Hand-over after the visit to the hospital group.

They are fitting out hybrid operating rooms and need a floor-standing robotic C-arm: it holds an X-ray source and a detector on either side of a patient during open surgery, then gets out of the surgeons' way. The ceiling is taken by the clean-air field and the lamps. Plan on 120 machines a year.

**What it carries.** The imaging set is chosen: tube 37 kg, collimator 15 kg, flat detector 22 kg with a 30 x 40 cm field.

**What it must do**
- Bring the beam's centre to a patient 3.5 m from the stand's own axis, 1.1 m above the floor.
- Swing 200 degrees round the patient in 5 s for a 3D scan at that height.
- Open to 850 mm clear between the two heads, with 750 mm from the beam's centre to the back of the C.
- Change the distance from source to detector by at least 250 mm.
- Keep the picture square to the patient from whichever side the stand works.

**Room.** Each room has eight M20 threaded anchors on a 980 mm circle round a 300 mm floor duct, which brings every line. The foot and the covers round it may take a 1.6 m circle as they turn. Parked height is at most 2.8 m. The floor is cleared for 2,000 kg.

**Safety and hygiene.** Any touch on a patient must stop it, with no more than 200 N. With the power off, staff must be able to free a patient without taking a cover off. It is wiped with disinfectant daily, and fluids drip on it.

**Service.** Their own technicians repair it. They want to change a tube on site without realigning the beam.

Our shop machines, fabricates, moulds, forms, prints and paints. Foundries, forges, gear cutters, extruders and electronics houses supply the rest.

## Design

**What the reach and the swing ask for**

The C sets the first sizes. I put the beam 1,050 mm from the flange that carries the C, and turn the C about a level axis through the patient. The lowest corner of the tube's cover then sweeps a radius of about 965 mm, which clears the floor by 135 mm with the beam's centre at 1.1 m. A scan is a turn of one axis, so no other joint has to follow a path.

The worst load is the arm stretched out level. By estimate, the shoulder must then hold about 12,100 N m.

**An arm, not a column**

One alternative is two links swinging on upright axes. Their bearings would carry the weight and the drives would not. But links over 900 mm long would stay at waist height when parked, and height and tilt would each need another mechanism.

A six-axis arm folds upward instead. The shoulder stands 350 mm out and 675 mm up, and the links are 1,150 and 1,200 mm. At 1.1 m height the beam reaches 350 + √(2,350² − 425²) + 240 + 1,050 = 3,950 mm, so the elbow is still bent at 3.5 m.

**Holding up the shoulder**

The main motor gives 32 N m at stall, and through 243:1 that is 7,800 N m before losses. It is rated at 6,800 and can't hold 12,100. A counterweight for the difference, 0.5 m behind the shoulder, would weigh over a tonne and break the floor limit.

A gas-over-oil balancer pulls with 26 kN on a lever of 252 mm and bears 6,600 N m. The drive keeps 5,500 of its rated 6,800. The balancer lies under the high rear of the base cover, inside the foot's circle.

The upright axis carries no weight torque. Stretched out, the arm has an inertia of some 4,500 kg m², so its 6,100 N m gives about 78 degrees/s².

**Keeping weight out of the wrist**

With the forearm level, the elbow holds about 6,200 N m against a rating of 6,400. Three 12 kg motors at the wrist would add 36 × 9.81 × 1.5 = 530 N m compared with the same motors behind the elbow, and the elbow would fail. So they sit behind it.

Three 20 mm shafts run down the forearm to 22-tooth pinions and 63-tooth wheels. The wheels drive a sleeve, a tube and a rod, one inside the other. Left free over 0.8 m, a shaft would whirl at about 3,800 rpm, and the motors run at 3,700. A steady plate with needle bearings shortens the span to about 0.5 m.

Bevel gears and toothed belts take two of the drives round the wrist. The whole ratios are 180, 195 and 120:1. The last axis is rated at 1,200 N m, which holds a C of 280 kg with its centre of gravity up to 435 mm off the axis. How far off it really lies, with the detector raised and lowered, has to be worked out.

**A C that telescopes**

The detector could slide on a column of its own above a rigid C. That column would stand about 300 mm above the head, among the lamps. Instead the upper half of the C slides in the lower, so the whole top comes down with the detector.

Two size 25 rails and four runners guide 300 mm of travel. The lift motor gives 1.3 × 50 / 0.022 = 2,950 N before losses and is rated at 1,800 N. That would lift 180 kg, well over half of the C.

Detector and collimator each turn 90 degrees either way, which squares a rectangular field to any patient. The detector's 20 N m drive faces about 7 N m if its 35 kg lies 20 mm off centre. The collimator's 8 N m faces about 3.

**Touch and rescue**

The detector's lower cover floats on four sprung posts with 24 mm of travel, and the tube's pan on four with 12 mm. Pressed fully home, the detector guard pushes back with 4 × 0.38 N/mm × 70 mm = 106 N, plus about 35 N of its own weight. Switching strips lie along the sides of the C and of the tube's cover, and a switching ring lies under the dome. They act on two channels that remove torque and set the brakes. The tube's strips run on round its far end, because strips that stopped at the corners would leave about 300 mm there bare. The arm's own covers have no switches.

For rescue, a battery pendant plugs into the back of the base cover and opens one brake at a time. The lift is wound with a socket key through a plugged hole. Shoulder, elbow and wrist carry weight, and could drop the C on the patient once a brake opened. So the pendant has contacts for two brakes only, those of the upright axis and of the lift. Each opens while two buttons are held. For the lift, the second button sits in a loose grip on the key, on a lead of 6 m, so this brake opens only while a second person has the key in hand. A battery must feed the other drives, to lift the C off at creep speed while a button is held, even if the patient still presses a switch; its size has to be worked out.

**One hose for the C**

High-voltage cables, coolant and data run unbroken in a 50 mm hose from the duct up the base's axis. Routing it through the wrist would need a bore larger than the wrist's reducers allow. It runs up the upper arm, loops slackly over the elbow and leaves a hood for the back of the C. A sprung roller in the hood moves 390 mm and takes up or gives about 750 mm of hose. The arm's motor leads are separate and end at sockets in the base.

**Materials and processes at 120 a year**

Base, carousel, upper arm and wrist fork are ductile iron sand castings, for stiffness. From the elbow outward, housings and C frames are cast A356 aluminium, because their weight hangs on the drives. Sand moulds allow closed, cored sections. They ask for draft, and for about 4 mm of stock where a face is milled.

Brackets are laser-cut and bent steel. The large covers are flame-rated ABS, formed from sheet, 3 mm thick and 4.2 mm on the base's outer shroud. Injection tools for such large shells don't suit this volume. Forming asks for drafted walls and rounded edges, and deep shapes part on their middle plane.

Motors, reducers, balancer, rails, bearings, belts and the imaging set are bought.

**Building and repairing it**

The base is built up from the floor plate. The forearm with its wrist gearing, and the C, are built aside and hung on. Hose, hood and the base's upper covers come last. The pulleys have heavy press fits. All but one are pressed on at the bench, and the last is drawn on by a stud, so no thin bearing carries the force.

The tube stands on two dowels, one of them in a slot, against a cradle that stays in place. The dowels have a thread to draw them out, so a new tube's housing returns to the same position.

**Check against the brief**

- Imaging set, 37 + 15 + 22 = 74 kg: part of the C's 280 kg, which elbow and wrist aren't yet shown to bear with mats and bumpers on.
- Reach 3.5 m: long enough, at 3.95 m. Holding the C out there takes the whole rating of wrist pitch before mats and bumpers add their weight, so that drive must be made stronger or the C lighter, and then tested.
- Scan of 200 degrees in 5 s: the axis is rated at 175 degrees/s and needs about 50. The hose at the ends of the swing is to be tested.
- 850 mm between heads: met, 954 mm with the detector raised; it closes to 654 mm with the detector lowered.
- 750 mm to the back of the C: met, about 835 mm at the beam's centre.
- 250 mm of detector travel: met, 300 mm.
- Picture square to the patient: met, as detector and collimator turn 90 degrees either way.
- Anchors and duct: met. A shoulder stop puts about 28 kN m on the floor, or 4 × 28 / (8 × 0.98) = 14 kN on an anchor. What pull the anchors may take must be asked of the hospital group.
- 1.6 m circle: met, 1.47 m.
- Parked height 2.8 m: met, about 2.5 m. In motion the arm can reach higher, and the controller must limit it.
- 2,000 kg: met on an estimate of 1,750 kg, to be weighed.
- Stop at any touch, within 200 N: missed in part. The arm's covers, the inner curve and most of the back of the C, the top of its cap and the detector's upper housing have no switches, so the controller must keep them away from the patient. It can't see the patient, so these surfaces need switching mats on the same two channels. On the back of the C's sliding half, even 3 mm more strikes the base cover as wrist roll turns the C past it, so the mat there also needs more room or a tighter limit on that turn. The guard presses with about 140 N, without the switches' own springs; guard, strips, mats and dome are to be tested. In a scan the tube's corner moves at 0.965 × 0.87 = 0.84 m/s and uses up the pan's 12 mm in 14 ms, before the C can stand still. Both heads, and the curves of the C that carry them, need soft switching bumpers on their flanks (on all four sides of the detector, which turns), deeper than the stop from that speed; the depth has to be worked out, and may cost floor clearance.
- Rescue without removing a cover: missed so far. The upright axis and the lift can be freed by hand, but without the battery feed nothing lifts the C off a patient whom shoulder, elbow or wrist holds down. The force that it takes to push an axis with its brake open is to be tested.
- Wiping and drips: covers, wipers and drains, to be tested. The base cover is open round the shoulder, above the resolver converter and the brake release board, so these need a drip lid, which isn't in the model yet. ABS can crack under some disinfectants, so formed samples must be tried with those the hospitals use.
- Tube change without realigning: provided for, to be tested. The focal spot's tolerance from the dowel holes has to be agreed with the tube's maker.
- Repair by their own technicians: not shown. How they draw in a new hose, which has no plug, has to be worked out.

The weak spots are the elbow and the wrist. With the forearm level, the elbow has only 3 % in hand, and its motor takes about 19 of its 20 A to raise the C. With the C out sideways as well, wrist roll carries about 2,200 N m against a rating of 2,100, and its motor takes 7.8 of its 8 A to raise the C. The controller must not dwell there. Wrist pitch carries about the same 2,200 N m whenever the C is held out level in line with the forearm. That is all it is rated for, so its warming is to be tested. Mats and bumpers come on top: 8 kg of them at the heads would load the elbow with 8 × 9.81 × (1.2 + 0.24 + 1.05) = 195 N m more, which is all it has in hand. Elbow and wrist must be sized again with them on before release. The idle-side wrist bearing sees an estimated 21 kN at an emergency stop, against a static rating of 23.2 kN. That is too little in hand for an estimate, so this load has to be worked out with mats and bumpers on, and a stronger bearing fitted if it grows. The hose hangs free between hood and C, so the controller must also keep its path within what the store can give.

I haven't yet put the battery feed, the mats or the bumpers into the model below, and its elbow and wrist are still the ones sized without mats and bumpers. All three guard the patient, so I hold back its release until they are in.

design.py (build123d, millimetres) builds the pieces and their assembly, and ends with product, the parts list, where each made piece names the folder of its shop programs. Its other words: bodies: what moves as one, the first standing still; joins: how the copies of a body hold; joints: a tree, each at 0 in the pose drawn; stops: copies that meet at the end of a range; loops: pins that close a linkage; couples: gears, screws, belts and cables; followers: pushed along until they touch; springs: their two ends; cables: drawn only; order: each copy with the way it comes from, and how far; show: about six seconds of the product at work; stands: false if it is held, hung or bolted down; mounted: what a wall, door or bench holds; slings: cloth or cord fast to two bodies; yearly: how many are made in a year; spec: the ratings, loads, sizes and flows of such a product; drives: what moves each axis; tools: tool points with their payload; tolerances: datums, sizes and fits that matter, by piece. Part 1 of 7:

FILE: design.py
import math
from functools import cache
from types import SimpleNamespace as Sizes

from build123d import *


# ---------------------------------------------------------------- axes
# Each link has its own frame: x along it, y to the robot's left.
A2_X, A2_Z = 350, 675  # shoulder, from the A1 axis and the floor
UPPER_ARM, FOREARM, A4_DROP, HAND = 1150, 1200, 41, 240
BEAM = 1050  # flange to X-ray beam
LIFT = 300  # detector travel
A1, A2, A3, A4, A5 = -90, -86, 127, 67.3, -66.1  # parked; A2 from level, A3 from stretched out

FLOOR = Location()
CAROUSEL = Rot(0, 0, A1)
ARM = CAROUSEL * Pos(A2_X, 0, A2_Z) * Rot(0, A2, 0)
FORE = ARM * Pos(UPPER_ARM, 0, 0) * Rot(0, A3, 0)
FORK = FORE * Pos(FOREARM, 0, -A4_DROP) * Rot(A4, 0, 0)
HEAD = FORK * Rot(0, A5, 0)
UP_IN_HEAD = (HEAD.inverse() * Pos(HEAD.position + Vector(0, 0, 1))).position
A6 = math.degrees(math.atan2(-UP_IN_HEAD.Y, UP_IN_HEAD.Z))  # the C stands upright
C_ARM = HEAD * Pos(HAND, 0, 0) * Rot(A6, 0, 0)
ON_BEAM = C_ARM * Pos(BEAM, 0, 0)

WALL, SHROUD_WALL, SEAM = 3, 4.2, 1
STOCK, DRAFT = 4, 1.5  # castings
EDGE_BREAK = 0.4  # the chamfer mill takes it off cut edges that a hand meets; it is not drawn
FAR = 3000

# ---------------------------------------------------------------- flowing surfaces
# A cover is drawn as a cage: rings of corners (x, y, z, blend) from its rim to its crown. Each corner is
# rounded over its blend length, around the ring and up the cage. FULL rounds it over all the room it has.
FULL = math.inf
RIM_GAP = 0.12  # a trimmed rim stands clear of what it meets


def blended(corners, blends, closed):
    """Start and middle of each straight and each blend along a chain of corners."""
    def reach(i, j):
        way, a, b = corners[j] - corners[i], blends[i], blends[j]
        if a == FULL:
            return corners[i] + way * (1 - min(b / way.length, 0.5))
        return corners[i] + way * min(a / way.length, 0.5 if b == FULL else 0.48)

    count, out = len(corners), []
    if not closed and blends[1] != FULL:
        out += [corners[0], (corners[0] + reach(1, 0)) / 2]
    for i in range(count) if closed else range(1, count - 1):
        j = (i + 1) % count
        a, b = reach(i, i - 1), reach(i, j)
        out += [a, (a + corners[i] * 2 + b) / 4]
        if not closed and j == count - 1:
            out.append(b)
        elif FULL not in (blends[i], blends[j]):
            out += [b, (b + reach(j, i)) / 2]
    return out


def poles(line):
    """Bezier poles of the parabolas through a line of starts and middles."""
    return [p * 2 - (line[k - 1] + line[(k + 1) % len(line)]) / 2 if k % 2 else p for k, p in enumerate(line)]


def tangents(line, closed):
    hull, last = poles(line), len(line) - 1
    pairs = [(k - 1, (k + 1) % len(line)) if closed else (max(k - 1, 0), min(k + 1, last)) for k in range(len(line))]
    return [((hull[b] - hull[k]).normalized() if b != k else Vector()) + ((hull[k] - hull[a]).normalized() if a != k else Vector())
            if k % 2 == 0 else hull[b] - hull[a] for k, (a, b) in enumerate(pairs)]


def skin(cage, wall=0.0, past=0.0):
    """Faces and rim of a cage's surface, or of the surface one wall inside it, run on past the rim."""
    rings, rise = cage
    rows = [blended([Vector(p[:3]) for p in ring], [p[3] for p in ring], True) for ring in rings]
    columns = [blended(list(column), [0, *rise, 0], False) for column in zip(*rows)]
    rows = [list(row) for row in zip(*columns)]
    start = rows[0][0]
    turn = sum((a.cross(b) for a, b in zip(rows[0], rows[0][1:] + [start])), Vector()).normalized()
    side = math.copysign(1, turn.dot(rows[-1][0] - start))
    up, ups = turn * side, [tangents(column, False) for column in columns]
    rows = [[p - way.cross(ups[j][i]).normalized() * (wall * side) for j, (p, way) in enumerate(zip(row, tangents(row, True)))]
            for i, row in enumerate(rows)]
    slides = [ups[j][0] * ((up.dot(start - p) - past) / up.dot(ups[j][0])) for j, p in enumerate(rows[0])]
    rows[0] = [p + s for p, s in zip(rows[0], slides)]
    rows[1] = [p + s / 4 for p, s in zip(rows[1], slides)]
    net = [[*row, row[0]] for row in zip(*(poles(column) for column in zip(*map(poles, rows))))]
    steps = range(0, len(net[0]) - 1, 2)
    faces = [Face.make_bezier_surface([row[j:j + 3] for row in net[i:i + 3]]) for i in range(0, len(net) - 1, 2) for j in steps]
    rim, crown = (Wire([Edge.make_bezier(*row[j:j + 3]) for j in steps]) for row in (net[0], net[-1]))
    return faces + [Face(crown)], rim


def shell(cage, wall, proud=0):
    """The cage's surface with one even wall, open at the rim; proud lifts the wall off the surface."""
    (outside, rim), (inside, mouth) = skin(cage, -proud, -RIM_GAP), skin(cage, wall - proud, -RIM_GAP)
    return Solid(Shell(outside + inside + [Face(rim, [mouth])]))


def on_skin(cage, z, bearing=0, x=0):
    """The plane that touches a cage's surface from outside, at a height and a bearing from an upright through x; its own x is level."""
    return on_skin_of(cage, Axis((x, 0, z), Vector(1, 0, 0).rotate(Axis.Z, bearing)))


def on_skin_of(cage, ray):
    """The same, where a level ray leaves the surface."""
    z = ray.position.Z
    near = (face for face in skin(cage)[0] if min(v.Z for v in face.vertices()) - 10 < z < max(v.Z for v in face.vertices()) + 10)
    at, normal = next(hit for face in near for hit in face.find_intersection_points(ray) if (hit[0] - ray.position).dot(ray.direction) > 0)
    normal *= math.copysign(1, normal.dot(ray.direction))
    return Plane(at, x_dir=Vector(0, 0, 1).cross(normal), z_dir=normal)


def inset(outline, by):
    """A flat outline (u, v, blend) with each side moved in; by is one size, or one for the side after each corner."""
    by = by if isinstance(by, (list, tuple)) else [by] * len(outline)
    pts = [Vector(p[:2]) for p in outline]
    sides = [(b - a).normalized() for a, b in zip(pts, pts[1:] + pts[:1])]
    hand = math.copysign(1, sum(a.cross(b).Z for a, b in zip(pts, pts[1:] + pts[:1])))
    out = []
    for k, (p, corner) in enumerate(zip(pts, outline)):
        a, b = sides[k - 1], sides[k]
        bend = a.cross(b).Z * hand
        q = p + (b * by[k - 1] - a * by[k]) / bend
        out.append((q.X, q.Y, max(corner[2] - (by[k - 1] + by[k]) / 2 * bend / (1 + a.dot(b)), 8)))
    return out


def ring_z(outline, z):
    return [(x, y, z, blend) for x, y, blend in outline]


def ring_y(outline, y):
    return [(x, y, z, blend) for x, z, blend in outline]


def ring_x(outline, x):
    return [(x, y, z, blend) for y, z, blend in outline]


def pillow(ring, outline, rim, top, edge, draft=2):
    """Cage of a tray: an outline at its rim, drafted walls, a blended edge and a flat top."""
    lean = abs(top - rim) * math.tan(math.radians(draft))
    return [ring(outline, rim), ring(inset(outline, lean), top), ring(inset(outline, lean + 2.1 * edge), top)], [edge]


def oblong(u0, u1, v0, v1, blend):
    return [(u0, v0, blend), (u1, v0, blend), (u1, v1, blend), (u0, v1, blend)]


def both_sides(half):
    """An outline or ring that is symmetric about y = 0, from its half."""
    return [*half, *((p[0], -p[1], *p[2:]) for p in reversed(half) if p[1])]


def flipped(cage):
    """The cage of the other hand."""
    return [[(x, -y, z, blend) for x, y, z, blend in ring] for ring in cage[0]], cage[1]


def rounded_outline(outline):
    """A face from corners (u, v, radius)."""
    area = sum(a[0] * b[1] - a[1] * b[0] for a, b in zip(outline, outline[1:] + outline[:1]))
    with BuildSketch(mode=Mode.PRIVATE) as s:
        Polygon(*[p[:2] for p in outline[::1 if area > 0 else -1]], align=None)
        for u, v, radius in outline:
            if radius:
                fillet(s.vertices().sort_by_distance((u, v, 0))[0], radius)
    return s.sketch


def plan(ring):
    """The face that a ring of a cage encloses, seen along z."""
    hull = poles(blended([Vector(p[:2]) for p in ring], [p[-1] for p in ring], True))
    hull.append(hull[0])
    face = Face(Wire([Edge.make_bezier(*hull[k:k + 3]) for k in range(0, len(hull) - 1, 2)]))
    return face if face.normal_at().Z > 0 else -face


# ---------------------------------------------------------------- features
PITCH = {3: 0.5, 4: 0.7, 5: 0.8, 6: 1, 8: 1.25, 10: 1.5, 12: 1.75, 16: 2, 20: 2.5, 24: 3}
TAP_DRILL = {3: 2.5, 4: 3.3, 5: 4.2, 6: 5, 8: 6.8, 10: 8.5, 12: 10.2, 16: 14, 24: 21}
CLEAR = {3: 3.4, 4: 4.5, 5: 5.5, 6: 6.6, 8: 9, 10: 11, 12: 13.5, 16: 17.5, 20: 22, 24: 25}  # ISO 273
SCREW_HEAD = {3: (5.5, 2.5), 4: (7, 3), 5: (8.5, 4), 6: (10, 5), 8: (13, 6), 10: (16, 8), 12: (18, 10), 16: (24, 14), 20: (30, 17)}  # ISO 4762: head, socket
KEYS = {10: (3, 1.2), 14: (5, 2), 15: (5, 2), 20: (6, 2.5), 24: (8, 3), 25: (5, 2), 35: (10, 3), 38: (10, 3)}  # DIN 6885: width, height over the shaft; the thin 25 tube takes a smaller key
# Screws are class 10.9, and 12.9 at the reducers; they go in with medium thread locker, or, where they bear on plastic, a dry polyamide patch (DIN 267-28). Bearing seats are k5 and N7.
PRESS, PLAY, BACKLASH, FLAT, STUD, FACED = 0.03, 0.06, 0.1, 1.5, 8, 16
ABOVE = (Align.CENTER, Align.CENTER, Align.MIN)
CUT = Mode.SUBTRACT


def facing(way, x=0, y=0, z=0):
    """A plane through (x, y, z) that looks along way. Its own axes are (x, y) for +z, (x, z) for -y and (y, z) for +x; the second turns round for -z, +y and -x."""
    normal = [(1 if way[0] == "+" else -1) * (way[1] == axis) for axis in "xyz"]
    return Plane((x, y, z), x_dir=(0, 1, 0) if way[1] == "x" else (1, 0, 0), z_dir=normal)


def turned_round(spots):
    return [(u, -v) for u, v in spots]


def polar(radius, angles):
    return [(radius * math.cos(math.radians(a)), radius * math.sin(math.radians(a))) for a in angles]


def bolt_circle(d, count, start=None):
    start = 180 / count if start is None else start
    return polar(d / 2, [start + 360 * k / count for k in range(count)])


def bolt_groups(d, each, step, start=30):
    """Three groups of holes, between the three cranks or shafts of a drive."""
    return polar(d / 2, [start + 120 * g + step * (k - (each - 1) / 2) for g in range(3) for k in range(each)])


def grid(us, vs):
    return [(u, v) for u in us for v in vs]


def both(size):
    return -size, size


def disc(d, z0, z1, mode=Mode.ADD, at=((0, 0),), plane=Plane.XY):
    with Locations(*[plane.location * Pos(*spot, min(z0, z1)) for spot in at]):
        Cylinder(d / 2, abs(z1 - z0), align=ABOVE, mode=mode)


def block(xs, ys, zs, mode=Mode.ADD, plane=Plane.XY):
    with Locations(plane.location * Pos(sum(xs) / 2, sum(ys) / 2, sum(zs) / 2)):
        Box(*(abs(b - a) for a, b in (xs, ys, zs)), mode=mode)


def prism(outline, z0, z1, mode=Mode.ADD, plane=Plane.XY):
    """An outline, as a face or as corners (u, v, radius), between two heights over a plane."""
    face = rounded_outline(outline) if isinstance(outline, list) else outline
    extrude(plane.offset(z0).location * face, amount=z1 - z0, dir=plane.z_dir, mode=mode)


def drafted(plane, outline, up, down, mode=Mode.ADD):
    """An outline on a casting's parting plane, drawn out to both sides with draft."""
    face = plane.location * (rounded_outline(outline) if isinstance(outline, list) else outline).face()
    for way, amount in ((plane.z_dir, up), (-plane.z_dir, down)):
        if amount:
            extrude(face if face.normal_at().dot(way) > 0 else -face, amount=amount, taper=DRAFT, mode=mode)


def spun(profile, mode=Mode.ADD, plane=Plane.XY):
    """A profile (r, z) or (r, z, radius), revolved about the plane's normal."""
    section = plane.location * Plane.XZ.location * rounded_outline([(*p, 0)[:3] for p in profile])
    revolve(section, Axis(plane.origin, plane.z_dir), mode=mode)


def chamfered(profile, size=0.5):
    """A turned profile (r, z) with every outer corner broken."""
    pts, out = [Vector(p) for p in profile], []
    hand = sum(a.cross(b).Z for a, b in zip(pts, pts[1:] + pts[:1]))
    for a, p, b in zip(pts[-1:] + pts, pts, pts[1:] + pts[:1]):
        u, v = (p - a).normalized(), (b - p).normalized()
        square = p.X > 0 and abs(u.dot(v)) < 0.01 and u.cross(v).Z * hand > 0
        out += [p - u * size, p + v * size] if square else [p]
    return [(p.X, p.Y) for p in out]


def bolts(plane, spots, m, grip, length, rise=0, sunk=0):
    """Screws through a wall as thick as grip into the face that the plane lies on; with rise, into spacers of that height."""
    bite = STUD if rise else length - grip
    return Sizes(plane=plane, spots=spots, m=m, grip=grip, length=length, rise=rise, sunk=sunk, depth=bite + 2 * PITCH[m])


def clamp_holes(face, spots, wall):
    """For the screws that hold a casting on the mill's table"""
    return bolts(face.offset(-wall), spots, 6, wall, 0)


def carried(place, feature):
    """The same bolts or seat, as they lie in the frame that place stands in."""
    return Sizes(**{**vars(feature), "plane": Plane(place * feature.plane.location)})


def threaded(*sets):
    """The tapped holes of bolted joints, drilled three pitches deeper."""
    for b in sets:
        disc(b.m, -b.depth, 0, CUT, b.spots, b.plane)
        disc(TAP_DRILL[b.m], -b.depth - 3 * PITCH[b.m], 0, CUT, b.spots, b.plane)


def cleared(*sets):
    """The through holes and counterbores of bolted joints."""
    for b in sets:
        head = b.rise + b.grip
        disc(CLEAR[b.m], b.rise - 1, head + 1, CUT, b.spots, b.plane)
        if b.sunk:
            disc(SCREW_HEAD[b.m][0] + 2, head, head + b.sunk + 1, CUT, b.spots, b.plane)


def dowels(plane, spots, d, length, grip):
    """Dowel pins m6, through a wall as thick as grip into the face that the plane lies on; both holes are reamed H7."""
    return Sizes(plane=plane, spots=spots, d=d, length=length, grip=grip, depth=length - grip + 2)


def pinned(*sets):
    """The blind holes of dowelled joints."""
    for pins in sets:
        disc(pins.d, -pins.depth, 0, CUT, pins.spots, pins.plane)


def pinned_through(*sets):
    for pins in sets:
        disc(pins.d, -1, pins.grip + 1, CUT, pins.spots, pins.plane)


def seat(plane, face, *bores, spigot=None, back=None):
    """A machined face (a diameter, two sides, or 0) with bores (diameter, depth) or a spigot (diameter, height); back: the far side is faced to that diameter."""
    return Sizes(plane=plane, face=face, bores=bores, spigot=spigot, back=back)


def cored(*seats):
    """The larger bores of seats, as they are cast."""
    for cut in seats:
        for d, depth in cut.bores:
            if d > 60:
                disc(d - 2 * STOCK, -depth + STOCK * ((d, depth) != cut.bores[-1]) - 2 * STOCK * bool(cut.back), FACED, CUT, plane=cut.plane)


def machined(*seats, lead_in=1):
    """Faces and bores seats; each mouth and spigot has a lead-in."""
    for cut in seats:
        if isinstance(cut.face, tuple):
            block(both(cut.face[0] / 2), both(cut.face[1] / 2), (0, FACED), CUT, cut.plane)
        elif cut.spigot:
            r, high = (cut.spigot[0] - PLAY) / 2, cut.spigot[1]
            spun([(0, high), (r - lead_in, high), (r, high - lead_in), (r, 0), (cut.face / 2, 0), (cut.face / 2, FACED), (0, FACED)], CUT, cut.plane)
        elif cut.face:
            disc(cut.face, 0, FACED, CUT, plane=cut.plane)
        if cut.bores:
            mouth = cut.bores[0][0] / 2
            profile = [(0, 0), (mouth + lead_in, 0), *[(mouth, -lead_in)] * (lead_in > 0)]
            for (d, depth), (inner, _) in zip(cut.bores, [*cut.bores[1:], (0, 0)]):
                profile += [(d / 2, -depth), (inner / 2, -depth)]
            spun(profile, CUT, cut.plane)
        if cut.back:
            disc(cut.back, -cut.bores[-1][1] - 2 * STOCK, -cut.bores[-1][1], CUT, plane=cut.plane)


def flat_on(d, z0, z1):
    """The flat that drives a shaft along z."""
    block((d / 2 - FLAT, d), both(d), (z0, z1), CUT)


def flat_bore(d, z0, z1):
    """A bore for a shaft with a flat."""
    prism(Face(Wire.make_circle(d / 2)) - Pos(d - FLAT, 0) * Face.make_rect(d, d), z0, z1, CUT)


SPLINE_MODULE, SPLINE_NECK = 0.5, 8  # involute splines; the hob runs out in a neck


def spline_teeth(d):
    return round(d / SPLINE_MODULE) - 2


def spline_root(d):
    return d - 4.5 * SPLINE_MODULE


def spline_bore(d, z0, z1):
    """A broached bore that slides on a splined shaft."""
    prism(gear_outline(SPLINE_MODULE * (1 + PLAY / d), spline_teeth(d)), z0, z1, CUT)


def key(d, z0, z1, mode=Mode.ADD):
    """The key that stands on a bought shaft along z, or with SUBTRACT its way in a hub."""
    width, proud = KEYS[d]
    block((0, d / 2 + proud + 0.3 * (mode == CUT)), (-width / 2, width / 2), (z0, z1), mode)


def gear_outline(module, teeth):
    """Involute teeth of 20 degrees, one centred on +x."""
    pitch, pressure = module * teeth / 2, math.radians(20)
    base, root, tip = pitch * math.cos(pressure), pitch - 1.25 * module, pitch + module
    involute = lambda a: math.tan(a) - a
    half = lambda r: (math.pi * module / 2 - BACKLASH) / (2 * pitch) + involute(pressure) - involute(math.acos(min(base / r, 1)))
    radii = (max(base, root), pitch, tip)
    edges = []
    for k in range(teeth):
        at = lambda r, a: Vector(r, 0).rotate(Axis.Z, 360 * k / teeth + math.degrees(a))
        for side in (-1, 1):
            edges.append(Edge.make_three_point_arc(*(at(r, side * half(r)) for r in radii)))
            if root < base:
                edges.append(Edge.make_line(at(root, side * half(base)), at(base, side * half(base))))
        edges.append(Edge.make_three_point_arc(at(tip, -half(tip)), at(tip, 0), at(tip, half(tip))))
        edges.append(Edge.make_line(at(root, half(root)), at(root, 2 * math.pi / teeth - half(root))))
    return Face(Wire(edges))


def bent_strip(path, thickness, radius):
    """The section of a bent strip: its corners (u, v) run along one face, and the metal lies to their left."""
    pts = [Vector(p) for p in path]
    ways = [(b - a).normalized() for a, b in zip(pts, pts[1:])]
    lefts = [Vector(-w.Y, w.X) * thickness for w in ways]
    near, far = [(*path[0], 0)], [(*tuple(pts[0] + lefts[0])[:2], 0)]
    for p, a, b, na, nb in zip(pts[1:], ways, ways[1:], lefts, lefts[1:]):
        turns_left = a.cross(b).Z > 0
        near.append((p.X, p.Y, radius + thickness * turns_left))
        far.append((*tuple(p + (na + nb) / (1 + a.dot(b)))[:2], radius + thickness * (not turns_left)))
    return rounded_outline([*near, (*path[-1], 0), (*tuple(pts[-1] + lefts[-1])[:2], 0), *reversed(far)])

# ---------------------------------------------------------------- the outer shapes
# Base shroud: for each bearing from the front, its profile as (radius, height) from the skirt up to the edge.
SHROUD_X, SHROUD_R, SHROUD_Z, SHROUD_LEAN = -25, 700, 88, 2
SHROUD_SKIRT_Z, SHROUD_SCREW_Z = 150, 112
SHROUD = {
    0: [(697, 175), (696, 195), (694, 212), (692, 228), (690, 246)],
    15: [(697, 175), (696, 195), (694, 212), (692, 230), (690, 249)],
    30: [(697, 178), (695, 200), (693, 220), (691, 240), (688, 262)],
    45: [(696, 185), (694, 215), (691, 245), (687, 272), (681, 305)],
    60: [(694, 215), (686, 280), (675, 345), (663, 395), (645, 450)],
    75: [(688, 280), (662, 430), (630, 545), (602, 620), (568, 690)],
    90: [(682, 330), (636, 560), (578, 710), (528, 795), (470, 855)],
    105: [(680, 370), (612, 670), (548, 815), (480, 897), (388, 932)],
    120: [(678, 380), (598, 700), (548, 800), (492, 920), (308, 960)],
    135: [(684, 400), (604, 740), (540, 810), (492, 935), (250, 970)],
    150: [(692, 440), (668, 795), (535, 835), (480, 945), (210, 972)],
    165: [(692, 440), (682, 815), (525, 845), (465, 952), (190, 974)],
    180: [(692, 440), (682, 815), (520, 845), (460, 952), (185, 974)],
}
SHROUD_LIP = 14
# A step runs down each flank from the rear shoulder, and dies out above the skirt. For each ring: the corners (bearing, radius, height, blend) that take the place of
# the bearings 120 and 135, and the blend of the crease at 150, where flank and back meet.
SHROUD_STEP = [
    ([(109, 688, 372, FULL), (113, 690, 375, 16), (119, 672, 385, 16), (133, 702, 410, FULL)], FULL),
    ([(116, 626, 685, FULL), (126, 622, 700, 16), (133, 596, 695, 16), (141, 628, 750, FULL)], 45),
    ([(123, 576, 820, FULL), (141, 556, 838, 18), (146, 544, 824, 18), (148, 541, 830, FULL)], 45),
    ([(121, 499, 921, FULL), (137, 498, 936, 60), (143, 489, 940, 20), (146, 487, 942, FULL)], FULL),
    ([(120, 311, 960, FULL), (135, 252, 970, 40), (141, 232, 971, 8), (146, 220, 972, FULL)], FULL),
]
# The charcoal well inside it, likewise, and the radius of its opening.
WELL_Z, WELL_REAR, LEDGE_Z = 205, -270, 444
WELL = {
    0: [(672, 232), (666, 265), (612, 380), (560, LEDGE_Z), 505],
    15: [(672, 232), (666, 268), (612, 380), (560, LEDGE_Z), 505],
    30: [(671, 236), (664, 280), (612, 385), (560, LEDGE_Z), 505],
    45: [(666, 260), (656, 325), (614, 400), (570, LEDGE_Z), 535],
    60: [(654, 330), (622, 462), (602, 495), (580, 518), 562],
    75: [(636, 410), (550, 675), (542, 692), (528, 708), 512],
    90: [(620, 480), (488, 805), (448, 842), (424, 856), 408],
    105: [(606, 530), (468, 868), (385, 905), (345, 920), 328],
    120: [(590, 550), (460, 882), (315, 938), (268, 946), 252],
    135: [(580, 550), (450, 892), (265, 948), (212, 953), 196],
    150: [(570, 550), (440, 897), (225, 952), (175, 956), 160],
    165: [(565, 550), (430, 902), (205, 954), (158, 958), 143],
    180: [(565, 550), (430, 902), (200, 954), (153, 958), 138],
}


def round_ring(profile):
    """A ring round the shroud's middle from {bearing: (radius, height)}."""
    out = 1 / math.cos(math.radians(7.5))
    return both_sides([(SHROUD_X + r * out * math.cos(math.radians(a)), round(-r * out * math.sin(math.radians(a)), 6), z, FULL)
                       for a, (r, z) in profile.items()])


def sloping_lid(ring):
    """Two rings in the sloping plane that closes the cage of shroud or well; this part is routed away."""
    at = lambda x, y, blend: (x, y, 640 - (x - 200) * 0.8, blend)
    return [[at(200 + (x - 200) * k, y * k, blend) for x, y, _, blend in ring] for k in (0.6, 0.3)]


def shroud_radius(z):
    return SHROUD_R - (z - SHROUD_Z) * math.tan(math.radians(SHROUD_LEAN))


def stepped_ring(profile, corners, crease):
    side, k = round_ring(profile)[:len(profile)], list(profile).index(120)
    step = [(SHROUD_X + x, y, z, blend) for a, r, z, blend in corners for x, y in polar(r, [-a])]
    return both_sides([*side[:k], *step, (*side[k + 2][:3], crease), *side[k + 3:]])


def shroud_cage():
    smooth = lambda r, z: [(109, r, z, FULL), (112, r, z, 16), (115, r, z, 16), (129, 1.03 * r, z, FULL)]
    rings = [stepped_ring({a: (shroud_radius(z), z) for a in SHROUD}, smooth(shroud_radius(z), z), FULL) for z in (SHROUD_Z, SHROUD_SKIRT_Z)]
    rings += [stepped_ring({a: p[k] for a, p in SHROUD.items()}, *step) for k, step in enumerate(SHROUD_STEP)]
    rings.append(stepped_ring({a: (p[4][0] - 45, p[4][1] + 4) for a, p in SHROUD.items()}, [(a, r - 45, z + 4, blend) for a, r, z, blend in SHROUD_STEP[-1][0]], FULL))
    return rings + sloping_lid(rings[-1]), [20, FULL, FULL, FULL, FULL, 13, FULL, FULL]


def shroud_opening():
    return plan(round_ring({a: (p[4][0] - SHROUD_LIP, 0) for a, p in SHROUD.items()}))


def well_cage():
    rings = [round_ring({a: (p[0][0] + (p[0][1] - WELL_Z) * 0.1, WELL_Z) for a, p in WELL.items()})]
    rings += [round_ring({a: p[k] for a, p in WELL.items()}) for k in range(4)]
    rings.append(round_ring({a: (p[3][0] - 85, p[3][1]) for a, p in WELL.items()}))
    return rings + sloping_lid(rings[-1]), [FULL, FULL, FULL, 10, 16, FULL]


def well_opening():
    return plan(round_ring({a: (p[4], 0) for a, p in WELL.items()}))


HUMP_Y, HUMP_BOTTOM = (-85, 442), 494


def hump_cage():
    rim = [(-142, 370, 40), (500, 370, 40), (695, 815, FULL), (530, 985, FULL), (-142, 955, 60)]
    waist = [(-125, 382, 40), (460, 382, 40), (680, 785, FULL), (500, 968, FULL), (-125, 940, 60)]
    end = [(50, 400, 40), (290, 400, 40), (575, 745, FULL), (440, 890, FULL), (30, 870, 60)]
    flat = [(120, 480, 20), (260, 480, 20), (460, 730, FULL), (380, 810, FULL), (100, 800, 30)]
    return [ring_y(rim, HUMP_Y[0]), ring_y(waist, 240), ring_y(end, HUMP_Y[1]), ring_y(flat, HUMP_Y[1])], [FULL, FULL]


# Upper arm cover: rows along the arm.
ARM_COVER_RIM, ARM_COVER_FACE = -250, -545
ARM_COVER = [  # x, half width, y on the outer face; the same on the crease; x, half width on the rim plane
    (-135, 62, -488, -170, 80, -310, -200, 100),
    (-55, 148, -492, -72, 200, -310, -90, 228),
    (130, 146, -515, 130, 194, -335, 130, 228),
    (450, 118, -545, 450, 160, -400, 450, 222),
    (850, 106, -545, 850, 132, -400, 850, 196),
    (1100, 112, -545, 1100, 152, -345, 1100, 188),
    (1215, 112, -545, 1240, 160, -335, 1258, 194),
    (1268, 48, -545, 1318, 70, -335, 1345, 82),
]
ARM_COVER_EDGE = [(-142, 105, 110), (-56, 163, 11), (-30, 260, 0), (30, 240, 0), (250, 203, 900), (560, 167, 1500), (830, 150, 600), (1020, 179, 400), (1185, 177, 0),
                  (1185, 168, 0), (1028, 166, 11), (1046, 128, 11), (1284, 132, 105)]  # x, half width, radius of the routed edge


def arm_cover_cage():
    ring = lambda pts: [(x, y, z, FULL) for x, z, y in pts] + [(x, y, -z, FULL) for x, z, y in reversed(pts)]
    face = [(-90, 40, -493), (-35, 100, -497), (130, 100, -517), *((min(x, 1190 + (x - 1190) * 0.4), 0.66 * half, y) for x, half, y, *_ in ARM_COVER[3:])]
    flat = [(420, 15), (440, 35), (520, 45), (650, 45), (850, 45), (1060, 45), (1160, 42), (1185, 15)]
    return [ring([(r[6], r[7], ARM_COVER_RIM) for r in ARM_COVER]), ring([r[3:6] for r in ARM_COVER]), ring([r[:3] for r in ARM_COVER]), ring(face),
            ring([(x, z, ARM_COVER_FACE) for x, z in flat]), ring([(800 + (x - 800) * 0.9, z / 2, ARM_COVER_FACE) for x, z in flat])], [14, 16, FULL, FULL]


def arm_cover_outline():
    """What stays: a waisted flank on each side, a shallow cap over each hub, and a notch beside the elbow."""
    return rounded_outline(both_sides(ARM_COVER_EDGE))


# Forearm covers, as outlines (x, z) on the parting and toward the flat side.
ELBOW_SIDE, ELBOW_TOP, SLEEVE_SIDE, SLEEVE_X, CUP_END = 178, 181, 140, (430, 918), 468


def elbow_cover_cage():
    rim = [(-600, 150, 45), (-535, -255, 70), (0, -275, FULL), (300, -262, FULL), (520, -238, 20), (520, 104, 20), (345, 120, 25), (325, 250, 20), (-265, 250, 20), (-290, 150, 20)]
    side = [(-590, 143, 45), (-526, -246, 70), (0, -266, FULL), (270, -255, FULL), (510, -230, 20), (510, 97, 20), (335, 112, 25), (317, 243, 20), (-258, 243, 20), (-283, 143, 20)]
    flat = [(-490, 70, 15), (-455, -160, 30), (0, -208, FULL), (215, -205, FULL), (245, -175, 10), (250, -10, 10), (240, 20, 10), (228, 170, 10), (-200, 170, 10), (-225, 72, 10)]
    depth = [ELBOW_SIDE] * 3 + [ELBOW_SIDE - 8, SLEEVE_SIDE - 12, SLEEVE_SIDE - 12, ELBOW_SIDE - 22] + [ELBOW_SIDE] * 3
    return [ring_y(rim, 0), [(x, -y, z, b) for (x, z, b), y in zip(side, depth)], ring_y(flat, -ELBOW_SIDE), ring_y(inset(flat, 8), -ELBOW_SIDE)], [50, FULL]


def sleeve_cage():
    rim = [(330, -260, 20), (895, -178, 40), (950, -95, 20), (950, 13, 20), (895, 96, 40), (330, 116, 20)]
    side = [(340, -252, 20), (880, -173, 40), (932, -92, 20), (932, 10, 20), (880, 91, 40), (340, 109, 20)]
    flat = [(400, -140, 10), (760, -85, 10), (790, -55, 8), (790, -27, 8), (760, 3, 10), (400, 20, 10)]
    depth = [SLEEVE_SIDE + 6, SLEEVE_SIDE - 10, 100, 100, SLEEVE_SIDE - 10, SLEEVE_SIDE + 6]
    return [ring_y(rim, 0), [(x, -min(y, SLEEVE_SIDE), z, b) for (x, z, b), y in zip(side, depth)], ring_y(flat, -SLEEVE_SIDE), ring_y(inset(flat, 8), -SLEEVE_SIDE)], [75, FULL]


HOOD_Z, HOOD_TOP, NOSE_Y = 190, 433, 85
HOOD_RIM = [(-612, -378, 55), (-250, -445, FULL), (190, -490, FULL), (375, -215, FULL), (470, -20, FULL), (510, 210, FULL), (150, 245, FULL), (-660, 70, 110)]


def hood_cage():
    shoulder = [(-603, -360, 55), (-250, -405, FULL), (150, -430, FULL), (335, -190, FULL), (405, -15, FULL), (440, 190, FULL), (150, 222, FULL), (-648, 58, 110)]
    crown = [(-530, -275, 30), (-250, -290, FULL), (40, -270, FULL), (190, -120, FULL), (300, 10, FULL), (350, 130, FULL), (130, 120, FULL), (-550, -20, 60)]
    flat = [(-495, -245, 12), (-250, -230, FULL), (0, -200, FULL), (130, -90, FULL), (210, 10, FULL), (260, 80, FULL), (110, 70, FULL), (-480, -60, 30)]
    heights = [418, 392, 345, 355, 420, 430, 425, 410]
    return [ring_z(HOOD_RIM, HOOD_Z), [(x, y, z, b) for (x, y, b), z in zip(shoulder, heights)], ring_z(crown, HOOD_TOP), ring_z(flat, HOOD_TOP)], [70, FULL]


def hood_arch():
    """Over the elbow, in the sloping right side; seen from above."""
    return rounded_outline([(-270, -520, 0), (-182, -444, 30), (-115, -437, 400), (48, -442, 90), (160, -483, 0), (160, -520, 0)])


def hood_mouth():
    """For the hose, in the sloping nose; seen from above."""
    return Pos(432, NOSE_Y) * Rot(0, 0, -8) * rounded_outline(oblong(*both(19.5), *both(54), 19))


# C-arm, in the flange's frame: x toward the beam, z toward the detector.
C_SIDE, BOW_SIDE, COLLAR_Z, BOW_Z, CAP_X, TUB_X, TUB_SEAM, DECK_Z, BELLY_Z = 116, 106, 40, 340, 850, 600, -778, -694, -960
LOWER_BAND = [(2, 330, 30), (0, 40, 10), (0, -400, FULL), (380, -770, FULL), (700, -900, 20), (700, -686, 20), (480, -660, FULL), (200, -420, FULL), (200, 400, 20), (70, 400, 30)]
UPPER_BAND = [(112, 280, 15), (112, 480, FULL), (420, 745, FULL), (800, 824, FULL), (1000, 823, 15), (1000, 720, 15), (800, 719, FULL), (460, 640, FULL), (194, 440, FULL), (194, 280, 15)]


def lower_band_cage():
    return [ring_y(LOWER_BAND, 0), ring_y(inset(LOWER_BAND, 3), -94), ring_y(inset(LOWER_BAND, [32, 32, 32, 32, 12, 20, 20, 20, 20, 26]), -C_SIDE),
            ring_y(inset(LOWER_BAND, [56, 56, 56, 56, 36, 44, 44, 44, 44, 50]), -C_SIDE)], [10, 10]


def lower_band_cutouts():
    """Room for the sliding half above the collar, and for the coupling plate and hose at the back."""
    with BuildSketch(mode=Mode.PRIVATE) as cutouts:
        add(rounded_outline([(240, COLLAR_Z - 8, 0), (240, 440, 0), (100, 440, 0), (100, COLLAR_Z + 50, 20), (165, COLLAR_Z, 20)]))
        add(rounded_outline([(-40, -112, 0), (22, -112, 11), (15, 0, 300), (15, 285, 60), (26, 326, 11), (-40, 326, 0)]))
    return cutouts.sketch


def upper_band_cage():
    return [ring_y(UPPER_BAND, 0), ring_y(inset(UPPER_BAND, 2.5), -90), ring_y(inset(UPPER_BAND, 16), -BOW_SIDE), ring_y(inset(UPPER_BAND, 34), -BOW_SIDE)], [8, 8]


def cap_cage():
    return pillow(ring_z, both_sides([(740, -BOW_SIDE, 10), (880, -BOW_SIDE, FULL), (1010, -148, FULL), (1150, -142, FULL), (1205, -50, FULL)]), 730, 823, 16, 3)


PAN_TRAVEL, GUARD_TRAVEL = 12, 24  # pan and detector guard give way to a touch; from 100 mm/s the C stops in 10
TUB_RIM = both_sides([(480, -C_SIDE, 10), (625, -C_SIDE, 25), (760, -248, 100), (1325, -248, 75)])


def at_heights(outline, heights):
    return [(x, y, z, b) for (x, y, b), z in zip(outline, heights + heights[::-1])]


def tub_top_cage():
    shoulder = both_sides([(486, -112, 10), (627, -113, 25), (762, -245, 100), (1322, -245, 73)])
    deck = both_sides([(510, -92, 10), (635, -94, 25), (772, -216, 90), (1294, -216, 52)])
    flat = both_sides([(770, -40, 10), (790, -70, 10), (840, -160, 40), (1250, -160, 30)])
    return [ring_z(TUB_RIM, TUB_SEAM), at_heights(shoulder, [-660, -702, -755, -758]), at_heights(deck, [-636, -680, DECK_Z, DECK_Z]),
            ring_z(flat, DECK_Z), ring_z(inset(flat, 10), DECK_Z)], [8, 8, FULL]


def tub_pan_cage():
    low = both_sides([(486, -112, 10), (627, -112, 25), (766, -234, 95), (1310, -234, 66)])
    sole = both_sides([(510, -85, 10), (640, -85, 25), (800, -204, 90), (1282, -204, 110)])
    belly = both_sides([(800, -40, 10), (860, -80, 20), (930, -135, 60), (1200, -135, 120)])
    flat = both_sides([(930, -20, 10), (950, -40, 10), (990, -65, 20), (1120, -65, 50)])
    return [ring_z(TUB_RIM, TUB_SEAM - PAN_TRAVEL), at_heights(low, [-822, -868, -890, -886]), at_heights(sole, [-829, -874, -896, -892]),
            ring_z(belly, BELLY_Z), ring_z(flat, BELLY_Z)], [14, 10, FULL]


DETECTOR, DETECTOR_Z, DETECTOR_LEAN = (512, 405), (482, 546, 576, 634), 7  # its underside, the band's edges and its top


def detector_cage(rim, top):
    half_x, half_y = (size / 2 for size in DETECTOR)
    return pillow(ring_z, oblong(-half_x, half_x, -half_y, half_y, 32), rim, top, 7, DETECTOR_LEAN)


def guard_cage():
    return detector_cage(DETECTOR_Z[1] + WALL, DETECTOR_Z[0])


def funnel_cage():
    return [ring_x(oblong(-62, 62, 146, 420, 45), 0), ring_x(oblong(-58, 58, 172, 414, 43), -68), ring_x(oblong(-38, 38, 236, 396, 28), -105), ring_x(oblong(-16, 16, 290, 374, 10), -105)], [FULL, FULL]


DRIVE_COVER_Y, IDLE_COVER_Y = (125, 208), (-117, -155)


def drive_cover_cage():
    """Over the A5 reducer and its belt; outlines (x, z) about the wrist's centre."""
    upper = [(136, 56, FULL), (56, 136, FULL), (-62, 136, FULL), (-150, 68, FULL), (-262, 58, FULL), (-281, 26, FULL)]
    return pillow(ring_y, upper + [(x, -z, b) for x, z, b in reversed(upper)], *DRIVE_COVER_Y, 16, 4)


def idle_cover_cage():
    upper = [(54, 24, FULL), (24, 54, FULL), (-130, 57, FULL), (-262, 54, FULL), (-281, 24, FULL)]
    return pillow(ring_y, upper + [(x, -z, b) for x, z, b in reversed(upper)], *IDLE_COVER_Y, 8, 3)


def motor_cup_cage():
    return pillow(ring_y, [(*p, FULL) for p in bolt_circle(320, 12)], ELBOW_SIDE, CUP_END, 26, 3)

# ---------------------------------------------------------------- standard parts
@cache
def cap_screw(m, length):
    head, socket = SCREW_HEAD[m]
    with BuildPart() as p:
        disc(head, 0, m)
        disc(m, -length, 0)
        with BuildSketch(Plane.XY.offset(m)):
            RegularPolygon(socket / 2, 6, major_radius=False)
        extrude(amount=-0.55 * m, mode=CUT)
    return p.part


@cache
def button_screw(length):
    with BuildPart() as p:
        spun([(0, -length), (3, -length), (3, 0), (5.25, 0), (5.25, 0.5), (4.2, 2.2, 3), (2.4, 3.3), (0, 3.3)])
        with BuildSketch(Plane.XY.offset(3.3)):
            RegularPolygon(2, 6, major_radius=False)
        extrude(amount=-2, mode=CUT)
    return p.part


@cache
def hex_screw(m, length):
    with BuildPart() as p:
        with BuildSketch():
            RegularPolygon(0.75 * m, 6, major_radius=False)
        extrude(amount=0.625 * m)
        disc(m, -length, 0)
    return p.part


@cache
def spacer(m, height):
    """Hexagon spacer, with a stud below and a thread above."""
    with BuildPart() as p:
        with BuildSketch():
            RegularPolygon(SCREW_HEAD[m][0] / 2, 6, major_radius=False)
        extrude(amount=height)
        disc(m, -STUD, 0)
        disc(m, height - STUD - 1, height, CUT)
    return p.part


@cache
def ring(bore, d, z0, z1):
    with BuildPart() as p:
        disc(d, z0, z1)
        if bore:
            disc(bore, z0, z1, CUT)
    return p.part


PULL_THREAD = (5, 8)  # in a dowel of 8: size and depth


@cache
def pull_dowel(d, length):
    """Ground to m6."""
    with BuildPart() as p:
        disc(d + 0.012, 0, length)
        disc(PULL_THREAD[0], length - PULL_THREAD[1], length, CUT)
    return p.part


BEARINGS = {6002: (15, 32, 9), 6005: (25, 47, 12), 6006: (30, 55, 13), 6008: (40, 68, 15), 6012: (60, 95, 18), 6204: (20, 47, 14), 6804: (20, 32, 7)}


@cache
def bearing_ring(number, outer):
    """The inner ring with its raceway, or the outer one with the balls, which stand back from its faces."""
    bore, d, width = BEARINGS[number]
    race, split, land = ((bore + share * (d - bore)) / 2 for share in (0.2, 0.32, 0.7))
    edges, play = (0.3 * width, 0.7 * width), PLAY / 2
    with BuildPart() as p:
        if outer:
            add(ring(2 * land, d, 0, width))
            add(ring(2 * (split + play), d, 0.5, width - 0.5))
            add(ring(2 * (race + play), d, edges[0] + play, edges[1] - play))
        else:
            add(ring(bore, 2 * split, 0, width))
            add(ring(2 * race, d, *edges), mode=CUT)
    return p.part

@cache
def lip_seal(shaft, d, width):
    """DIN 3760 A; its lip looks toward +z."""
    r = shaft / 2
    with BuildPart() as p:
        spun([(r + 1, 0), (d / 2, 0), (d / 2, width), (d / 2 - 1.5, width), (d / 2 - 1.5, 1.5), (r + 2.5, 1.5), (r + 2.5, width - 1), (r + 0.5, width - 1), (r - 0.2, width - 2), (r + 1, 2)])
    return p.part


@cache
def o_ring(bore, cord):
    with BuildPart() as p:
        with Locations((0, 0, cord / 2)):
            Torus((bore + cord) / 2, cord / 2)
    return p.part


CIRCLIP = Sizes(name="circlip DIN 471 20 x 1.2", groove=19, width=1.3, t=1.2, outer=24.2)


@cache
def circlip():
    with BuildPart() as p:
        add(ring(CIRCLIP.groove, CIRCLIP.outer, 0, CIRCLIP.t))
        block((0, CIRCLIP.outer), both(1.5), (0, CIRCLIP.t), CUT)
    return p.part


KEY_LENGTH = 18


@cache
def parallel_key(d):
    """DIN 6885 A, as it lies in a shaft along z."""
    width, proud = KEYS[d]
    with BuildPart() as p:
        with BuildSketch(facing("+x", d / 2 + proud, 0, KEY_LENGTH / 2)):
            SlotOverall(KEY_LENGTH, width, rotation=90)
        extrude(amount=-width)
    return p.part


# ---------------------------------------------------------------- bought drives; makers build these to the robot's drawing, so the sizes are estimates
# Servo motors stand with the flange (IEC 72) on z = 0 and the shaft toward +z.
MAIN_SERVO = Sizes(name="servo motor 400 V 6.6 kW 4100 rpm, 32 Nm and 20 A at stall, with 24 V brake and resolver", side=190, flange=18, pilot=180, lip=4, circle=215, m=12, screw=40,
                   shaft=38, stub=80, stack=230, brake=55, resolver=35, plug=26, kg=(22, 9.5, 3.5, 1))
WRIST_SERVO = Sizes(name="servo motor 400 V 3 kW 3700 rpm, 14 Nm and 8 A at stall, with 24 V brake and resolver", side=126, flange=12, pilot=110, lip=3.5, circle=130, m=8, screw=30,
                    shaft=24, stub=50, stack=160, brake=40, resolver=25, plug=22, kg=(7.5, 2.9, 1.2, 0.4))
LIFT_SERVO = Sizes(name="servo motor 400 V 400 W 3000 rpm, 1.3 Nm, with 24 V brake, resolver and rear shaft end", side=60, flange=8, pilot=50, lip=3, circle=70, m=5, screw=16,
                   shaft=14, stub=30, stack=100, brake=35, resolver=22, plug=14, kg=(1.1, 0.4, 0.3, 0.1))
CRANK = (8, 10)  # the hexagon on the rear of the lift motor's shaft: across flats, and length


def servo_bolts(s, place):
    return carried(place, bolts(facing("-z"), bolt_circle(s.circle, 4), s.m, s.flange, s.screw))


def servo_seat(s, place, face, *bores):
    return carried(place, seat(facing("-z"), face, (s.pilot, s.lip + 1), *bores))


def servo_plug(s, signal=False):
    """Mouth of the power or the resolver plug; it looks along -y."""
    return 0.35 * s.side + s.plug / 2, -s.plug, -s.stack - (s.brake + s.resolver / 2 if signal else s.brake / 2)


def plug_stub(s, signal):
    x, y, z = servo_plug(s, signal)
    size = min(s.plug, s.resolver - 4) if signal else s.plug
    block((0.25 * s.side, x + size / 2), both(size / 2), (z - size / 2, z + size / 2))
    disc(size - 2, 0, -y, plane=facing("-y", x, 0, z))


def servo_housing(s):
    with BuildPart() as p:
        prism(oblong(*both(s.side / 2), *both(s.side / 2), s.m), -s.flange, 0)
        with BuildSketch(Plane.XY.offset(-s.flange)):
            Rectangle(s.side, s.side)
            Rectangle(*[s.circle - SCREW_HEAD[s.m][0] - 6] * 2, rotation=45, mode=Mode.INTERSECT)
        extrude(amount=s.flange - s.stack)
        disc(s.pilot - PLAY, 0, s.lip)
        disc(s.shaft + PLAY, -s.stack, s.lip, CUT)
        disc(0.5 * s.side + 1, 1.5 * s.flange - s.stack, -2 * s.flange, CUT)
        cleared(servo_bolts(s, FLOOR))
    return p.part


def servo_rotor(s):
    with BuildPart() as p:
        disc(s.shaft, -s.stack - s.brake - s.resolver / 2, s.stub)
        disc(0.5 * s.side, 1.5 * s.flange - s.stack + PLAY, -2 * s.flange - PLAY)
        key(s.shaft, 0.3 * s.stub, s.stub - 2)
        if s is LIFT_SERVO:
            rear = -s.stack - s.brake - s.resolver
            disc(s.shaft, rear, rear + s.resolver)
            with BuildSketch(Plane.XY.offset(rear)):
                RegularPolygon(CRANK[0] / 2, 6, major_radius=False)
            extrude(amount=-CRANK[1])
    return p.part


def servo_brake(s):
    with BuildPart() as p:
        disc(0.7 * s.side, -s.stack - s.brake, -s.stack)
        plug_stub(s, False)
        disc(s.shaft + 1, -s.stack - s.brake, -s.stack, CUT)
    return p.part


def servo_resolver(s):
    top = -s.stack - s.brake
    with BuildPart() as p:
        spun([(0, top - s.resolver), (0.32 * s.side, top - s.resolver, 4), (0.32 * s.side, top), (0, top)])
        plug_stub(s, True)
        disc(s.shaft + 1, top - (s.resolver if s is LIFT_SERVO else s.resolver / 2 + 1), top, CUT)
    return p.part


def reducer(name, ratio, d, pilot, tail, flange, height, carrier, spigot, bore, kg, case, hub, room=0, master=0):
    """A cycloidal reducer with its main bearings. Its flange lies on z = 0 and its carrier looks toward +z; case and hub are their screws.
    A notch in the case and one in the carrier meet at the joint angle master, within one turn of the motor; the resolver gives the rest.
    It comes sealed and filled; its oil room and the O-ring at the motor's face are left out"""
    return Sizes(name=f"cycloidal reducer {name} {ratio}:1 with main bearings and lip seal", ratio=ratio, d=d, pilot=pilot, tail=tail, flange=flange, height=height,
                 carrier=carrier, spigot=spigot, bore=bore, kg=kg, room=room, master=master, case=bolts(*case), hub=bolts(*hub))


A1_GEAR = reducer("6500 Nm hollow", 220, 490, 420, 50, 40, 90, 380, 240, 100, 125, (Plane.XY, bolt_circle(456, 16), 16, 40, 65), (facing("+z", z=90), bolt_groups(300, 4, 18), 16, 30, 55), room=40)
A2_GEAR = reducer("8000 Nm", 243, 440, 370, 55, 36, 75, 330, 200, 61, 95, (Plane.XY, bolt_circle(405, 16), 16, 36, 60), (facing("+z", z=75), bolt_groups(260, 4, 20), 16, 30, 55), master=-90)
A3_GEAR = reducer("6500 Nm", 228, 360, 300, 40, 30, 65, 270, 150, 31, 48, (Plane.XY, bolt_circle(330, 16), 12, 30, 50), (facing("+z", z=65), bolt_groups(210, 5, 17), 12, 25, 45), master=-90)
SLEEVE_D = 44
# The wrist's reducers are of the compact kind, whose main bearings take 2,800 to 4,000 N m of tilt in these diameters.
A4_GEAR = reducer("2200 Nm hollow", 63, 230, 185, 20, 20, 45, 165, 90, SLEEVE_D + PLAY, 13, (facing("+z", z=-133), bolt_groups(208, 3, 30), 10, 153, 180),
                  (facing("+z", z=45), polar(65, [side + a for side in (0, 180) for a in (60, 80, 100, 120)]), 12, 25, 45))
A5_GEAR = reducer("2200 Nm", 68, 250, 200, 33, 20, 50, 165, 90, 20 + PLAY, 17, (facing("-z", z=20), bolt_circle(225, 12), 10, 20, 40), (facing("-z", z=50), bolt_groups(130, 5, 20), 10, 72, 90, 0, 11))
A6_GEAR = reducer("1250 Nm right-angle", 42, 190, 150, 30, 18, 40, 130, 0, 0, 9.5, (Plane.XY, bolt_circle(170, 12), 8, 18, 35), (facing("+z", z=40), bolt_circle(76, 8), 12, 12, 30))
RING_SCREWS = bolts(facing("+z", z=A2_GEAR.flange), polar(202.5, [45, 157.5, 270]), 6, WALL, 10, rise=30)  # in the A2 reducer's flange, for its cover
INPUT_COLLAR = (8, 14, 20)  # holds a reducer's input in its bearings: how much wider it is, from and to
SEAL, SPIGOT, A1_PINION, A1_TUBE, A6_X, NOSE_D = (12, 8), 6, 150, (110, 87), 168, 70


def input_collar(d, mode=Mode.ADD, plane=Plane.XY):
    wider, start, end = INPUT_COLLAR
    play = PLAY * (mode == CUT)
    disc(d + wider + play, start - play, end + play, mode, plane=plane)


def notch(r, z0, z1, turn=0):
    """A mastering notch in a rim."""
    prism([(r - 1.5, 0, 0), (r + 0.5, -1.5, 0), (r + 0.5, 1.5, 0)], z0, z1, CUT, Plane.XY.rotated((0, 0, turn)))


def reducer_case(r):
    top, inner = r.height - 4, (r.carrier + PLAY) / 2
    outer, lip = (r.pilot - PLAY) / 2, (r.carrier + SEAL[0]) / 2
    with BuildPart() as p:
        spun([(inner, -r.tail), (outer - 1, -r.tail), (outer, 1 - r.tail), (outer, 0), (r.d / 2, 0), (r.d / 2, r.flange), (outer, r.flange), (outer, top),
              (lip, top), (lip, top - SEAL[1]), (inner, top - SEAL[1]), (inner, r.flange), (inner + 5, r.flange), (inner + 5, 0), (inner, 0)])
        disc(CLEAR[r.case.m], 0, r.flange, CUT, r.case.spots)
        notch(outer, top - 4, top)
        if r is A2_GEAR:
            threaded(RING_SCREWS)
        if r is A6_GEAR:
            disc(r.carrier + 4, -r.tail, 5 - r.tail)
            disc(NOSE_D, -A6_X - NOSE_D / 2, -r.tail)
            disc(30 + PLAY, *both(NOSE_D), CUT, plane=facing("+x", z=-A6_X))
            input_collar(30, CUT, facing("-x", z=-A6_X))
            disc(24, -A6_X, 5 - r.tail, CUT)
    return p.part


def reducer_carrier(r):
    back = -r.tail + r.room + 6 * (r is A6_GEAR)
    with BuildPart() as p:
        spun(chamfered([(0, back), (r.carrier / 2, back), (r.carrier / 2, r.height), (0, r.height)]))
        disc(r.carrier + 10, PLAY, r.flange - PLAY)
        notch(r.carrier / 2, r.height - 3.5, r.height, r.master)
        if r.spigot:
            spun(chamfered([(0, r.height), (r.spigot / 2 - PLAY / 2, r.height), (r.spigot / 2 - PLAY / 2, r.height + SPIGOT), (0, r.height + SPIGOT)]))
        if r is A1_GEAR:
            disc(A1_TUBE[0] - 1, -A1_TUBE[1], back)
        if r is A6_GEAR:
            disc(22, 16 - A6_X, back)
        if r.bore:
            disc(r.bore, -FAR, FAR, CUT)
        if r in (A4_GEAR, A5_GEAR):
            input_collar(r.bore - PLAY, CUT)
        (cleared if r is A5_GEAR else threaded)(r.hub)
    return p.part


def reducer_seal(r):
    return ring(r.carrier, r.carrier + SEAL[0], r.height - 4 - SEAL[1], r.height - 4)


def input_gear(s, hub, d, reach):
    """The input gear of a reducer, on its motor's shaft; its teeth are left out."""
    with BuildPart() as p:
        disc(hub, s.lip + 4, min(s.stub + 5, reach))
        disc(d, s.stub, reach)
        disc(s.shaft - PRESS, 0, s.stub, CUT)
        key(s.shaft, 0, s.stub, CUT)
    return p.part


def socket(d, height):
    """A round connector that stands in a plate."""
    with BuildPart() as p:
        spun([(0, -18), (d / 2, -18), (d / 2, 0), (d / 2 + 5, 0), (d / 2 + 5, 4), (d / 2, 4), (d / 2, height - 10), (d / 2 - 4, height), (0, height)])
    return p.part


def socket_nut(d):
    return ring(d, d + 12, -9, -3)


HOSE_D, CLAMP = 50, Sizes(name="rubber-lined pipe clamp 50 on an M10 stem", d=58, wide=24, high=70, m=10, stud=12)


def clamp_stud(place):
    return carried(place, bolts(Plane.XY, [(0, 0)], CLAMP.m, 0, CLAMP.stud))


def hose_clamp():
    """The hose runs along x."""
    axis = facing("+x", z=CLAMP.high)
    with BuildPart() as p:
        disc(16, 0, CLAMP.high)
        disc(CLAMP.m, -CLAMP.stud, 0)
        disc(CLAMP.d, *both(CLAMP.wide / 2), plane=axis)
        block(both(CLAMP.wide / 2 - 2), both(CLAMP.d / 2 + 13), (CLAMP.high - 4, CLAMP.high + 4))
        disc(HOSE_D, *both(CLAMP.wide), CUT, plane=axis)
    return p.part


def module_bolts(size, place):
    return carried(place, bolts(Plane.XY, grid(both(size[0] / 2 + 8), both(size[1] / 2 - 12)), 5, 3, 10))


def module(size):
    """Electronics in a metal case with fixing flanges, and a plug at each side."""
    long, wide, high = size
    with BuildPart() as p:
        prism(oblong(*both(long / 2), *both(wide / 2), 4), 0, high)
        block(both(long / 2 + 16), both(wide / 2 - 4), (0, 3))
        disc(20, *both(long / 2 + 12), plane=facing("+x", z=high / 2))
        cleared(module_bolts(size, FLOOR))
    return p.part


LUG_END = (24, 0, 3.5)


def earth_bolt(place):
    """The screw of a protective earth lead; its seat is left bare of paint."""
    return carried(place, bolts(Plane.XY, [(0, 0)], 6, 1, 10))


@cache
def earth_lug():
    with BuildPart() as p:
        disc(12, 0, 1)
        block((0, 16), both(3), (0, 1))
        disc(6.5, 12, LUG_END[0], plane=facing("+x", z=LUG_END[2]))
        cleared(earth_bolt(FLOOR))
    return p.part


BOARD, BOARD_HOLES, BOARD_HOLE = (110, 70, 1.6), grid(both(50), both(30)), 3.2
BOARD_PLUGS = {"J1": (-32, 26), "J2": (0, 26), "J3": (28, 26), "J4": (-28, -22), "J5": (0, -27)}  # pin 1 of each connector


def board_bolts(place):
    return carried(place, bolts(Plane.XY, BOARD_HOLES, 3, BOARD[2], 8, rise=12))


def bare_board():
    with BuildPart() as p:
        prism(oblong(*both(BOARD[0] / 2), *both(BOARD[1] / 2), 0), 0, BOARD[2])
        disc(BOARD_HOLE, 0, BOARD[2], CUT, BOARD_HOLES)
    return p.part


def routed(outline, plane=Plane.XY):
    """Trims a formed cover right through, along its pull."""
    prism(outline, -FAR, FAR, CUT, plane)


def trimmed(x=both(FAR), y=both(FAR), z=both(FAR)):
    block(x, y, z, Mode.INTERSECT)


def half(cage, left):
    """The left or right half of a cover, from the cage of its right half."""
    return flipped(cage) if left else cage


def side_plane(left, y):
    return facing("+y" if left else "-y", y=y if left else -y)


def side_screws(left, y, spots, rise):
    """Spacers and screws that hold a side cover."""
    return bolts(side_plane(left, y), turned_round(spots) if left else spots, 6, WALL, 10, rise)

# ---------------------------------------------------------------- floor plate, base and plinth; under the covers
PLATE_D, PLATE_T, DUCT_D, FOOT_D, FOOT_T, PAD_D, BASE_TOP = 1120, 30, 300, 830, 38, 76, 215
ANCHOR_BOLTS = bolts(Plane.XY, bolt_circle(980, 8), 20, 17, 50, sunk=PLATE_T - 17)  # the building's M20 cap screws; their heads stay 3 under the plinth
PLINTH_R, PLINTH_Z = (420, 660), 43
LIGHT_Z, LIGHT_T, LIGHT_LEAD_Y = (18, 30), 3, 35  # the strips lie on the plinth's wall, under the overhang of the shroud
SOCKETS = {"Motor": (0, -110, 44), "Signal": (0, 110, 30)}  # x, y, diameter
SOCKET_AMPS = {"Motor": 30, "Signal": 3}
HOSE_GUIDE = (63, HOSE_D + 4, 30)  # on the A1 axis: thread, bore and height; the hose turns freely in it
PANEL_D, PANEL_T = 360, 3
HAND_HOLES, HAND_HOLE = (90, 270), oblong(216, 288, -65, 65, 25)  # in the base, to reach the sockets: bearings, and outline from above
A1_MOUNT = facing("-z", z=BASE_TOP + A1_GEAR.height).location
BASE_BOLTS = bolts(facing("+z", z=PLATE_T), polar(375, [45 + 90 * k + side for k in range(4) for side in both(9)]), 24, FOOT_T, 65)
PANEL_BOLTS = bolts(facing("+z", z=PLATE_T), bolt_circle(335, 6), 6, PANEL_T, 12)
PLINTH_SCREWS = bolts(facing("+z", z=PLATE_T), polar(460, [30, 90, 150]), 6, WALL, 10, rise=PLINTH_Z - WALL - PLATE_T)
PLATE_EARTH = earth_bolt(Pos(14, -255, PLATE_T) * Rot(0, 0, 90))
HALF_TURNS = [Rot(0, 0, 0), Rot(0, 0, 180)]
BASE_SEAT = seat(facing("+z", z=BASE_TOP), 420, (A1_GEAR.spigot, A1_GEAR.hub.grip), back=336)
BASE_PADS = [seat(facing("-z", *spot, PLATE_T), PAD_D + 4) for spot in BASE_BOLTS.spots]


def make_floor_plate():
    with BuildPart() as p:
        disc(PLATE_D, 0, PLATE_T)
        disc(DUCT_D, 0, PLATE_T, CUT)
        cleared(ANCHOR_BOLTS)
        threaded(BASE_BOLTS, PANEL_BOLTS, PLATE_EARTH, *(carried(turn, PLINTH_SCREWS) for turn in HALF_TURNS))
    return p.part


def make_socket_panel():
    with BuildPart() as p:
        disc(PANEL_D, PLATE_T, PLATE_T + PANEL_T)
        for x, y, d in [*SOCKETS.values(), (0, 0, HOSE_GUIDE[0])]:
            disc(d + 0.4, 0, BASE_TOP, CUT, [(x, y)])
        cleared(PANEL_BOLTS)
    return p.part


def hose_guide():
    d, bore, high = HOSE_GUIDE
    with BuildPart() as p:
        spun([(bore / 2, -18, 2), (d / 2, -18), (d / 2, 0), (d / 2 + 5, 0), (d / 2 + 5, high, 2), (bore / 2, high, 7)])
    return p.part


@cache
def base_casting():
    sole, foot, deck = PLATE_T + STOCK, PLATE_T + FOOT_T - 8, BASE_TOP - A1_GEAR.hub.grip - STOCK
    with BuildPart() as p:
        spun([(290, sole), (FOOT_D / 2, sole), (FOOT_D / 2 - 1, foot, 4), (305, foot, 24), (218, BASE_TOP - 25, 20), (204, BASE_TOP + STOCK), (0, BASE_TOP + STOCK),
              (0, deck), (202, deck, 20), (290, foot - 10, 20)])
        for spot in BASE_BOLTS.spots:
            drafted(facing("+z", *spot, sole), Face(Wire.make_circle(PAD_D / 2)), FOOT_T - STOCK, 2 * STOCK)
        for bearing in HAND_HOLES:
            prism(HAND_HOLE, foot, BASE_TOP, CUT, Plane.XY.rotated((0, 0, bearing)))
        cored(BASE_SEAT)
    return p.part


def make_base():
    with BuildPart() as p:
        add(base_casting())
        machined(BASE_SEAT, *BASE_PADS)
        cleared(BASE_BOLTS, carried(A1_MOUNT, A1_GEAR.hub))
    return p.part


def tray_profile(inner, outer, rim, flat, wall, edge=12):
    """Section of a formed ring: a flat from inner to outer, and a drafted wall from there to its rim."""
    lean, up = abs(flat - rim) * math.tan(math.radians(SHROUD_LEAN)), math.copysign(wall, rim - flat)
    return [(inner, flat), (outer - lean, flat, edge), (outer, rim), (outer - wall, rim), (outer - lean - wall + 0.1, flat + up, edge - wall), (inner, flat + up)]


def plinth_radius(z):
    return PLINTH_R[1] - z * math.tan(math.radians(SHROUD_LEAN))
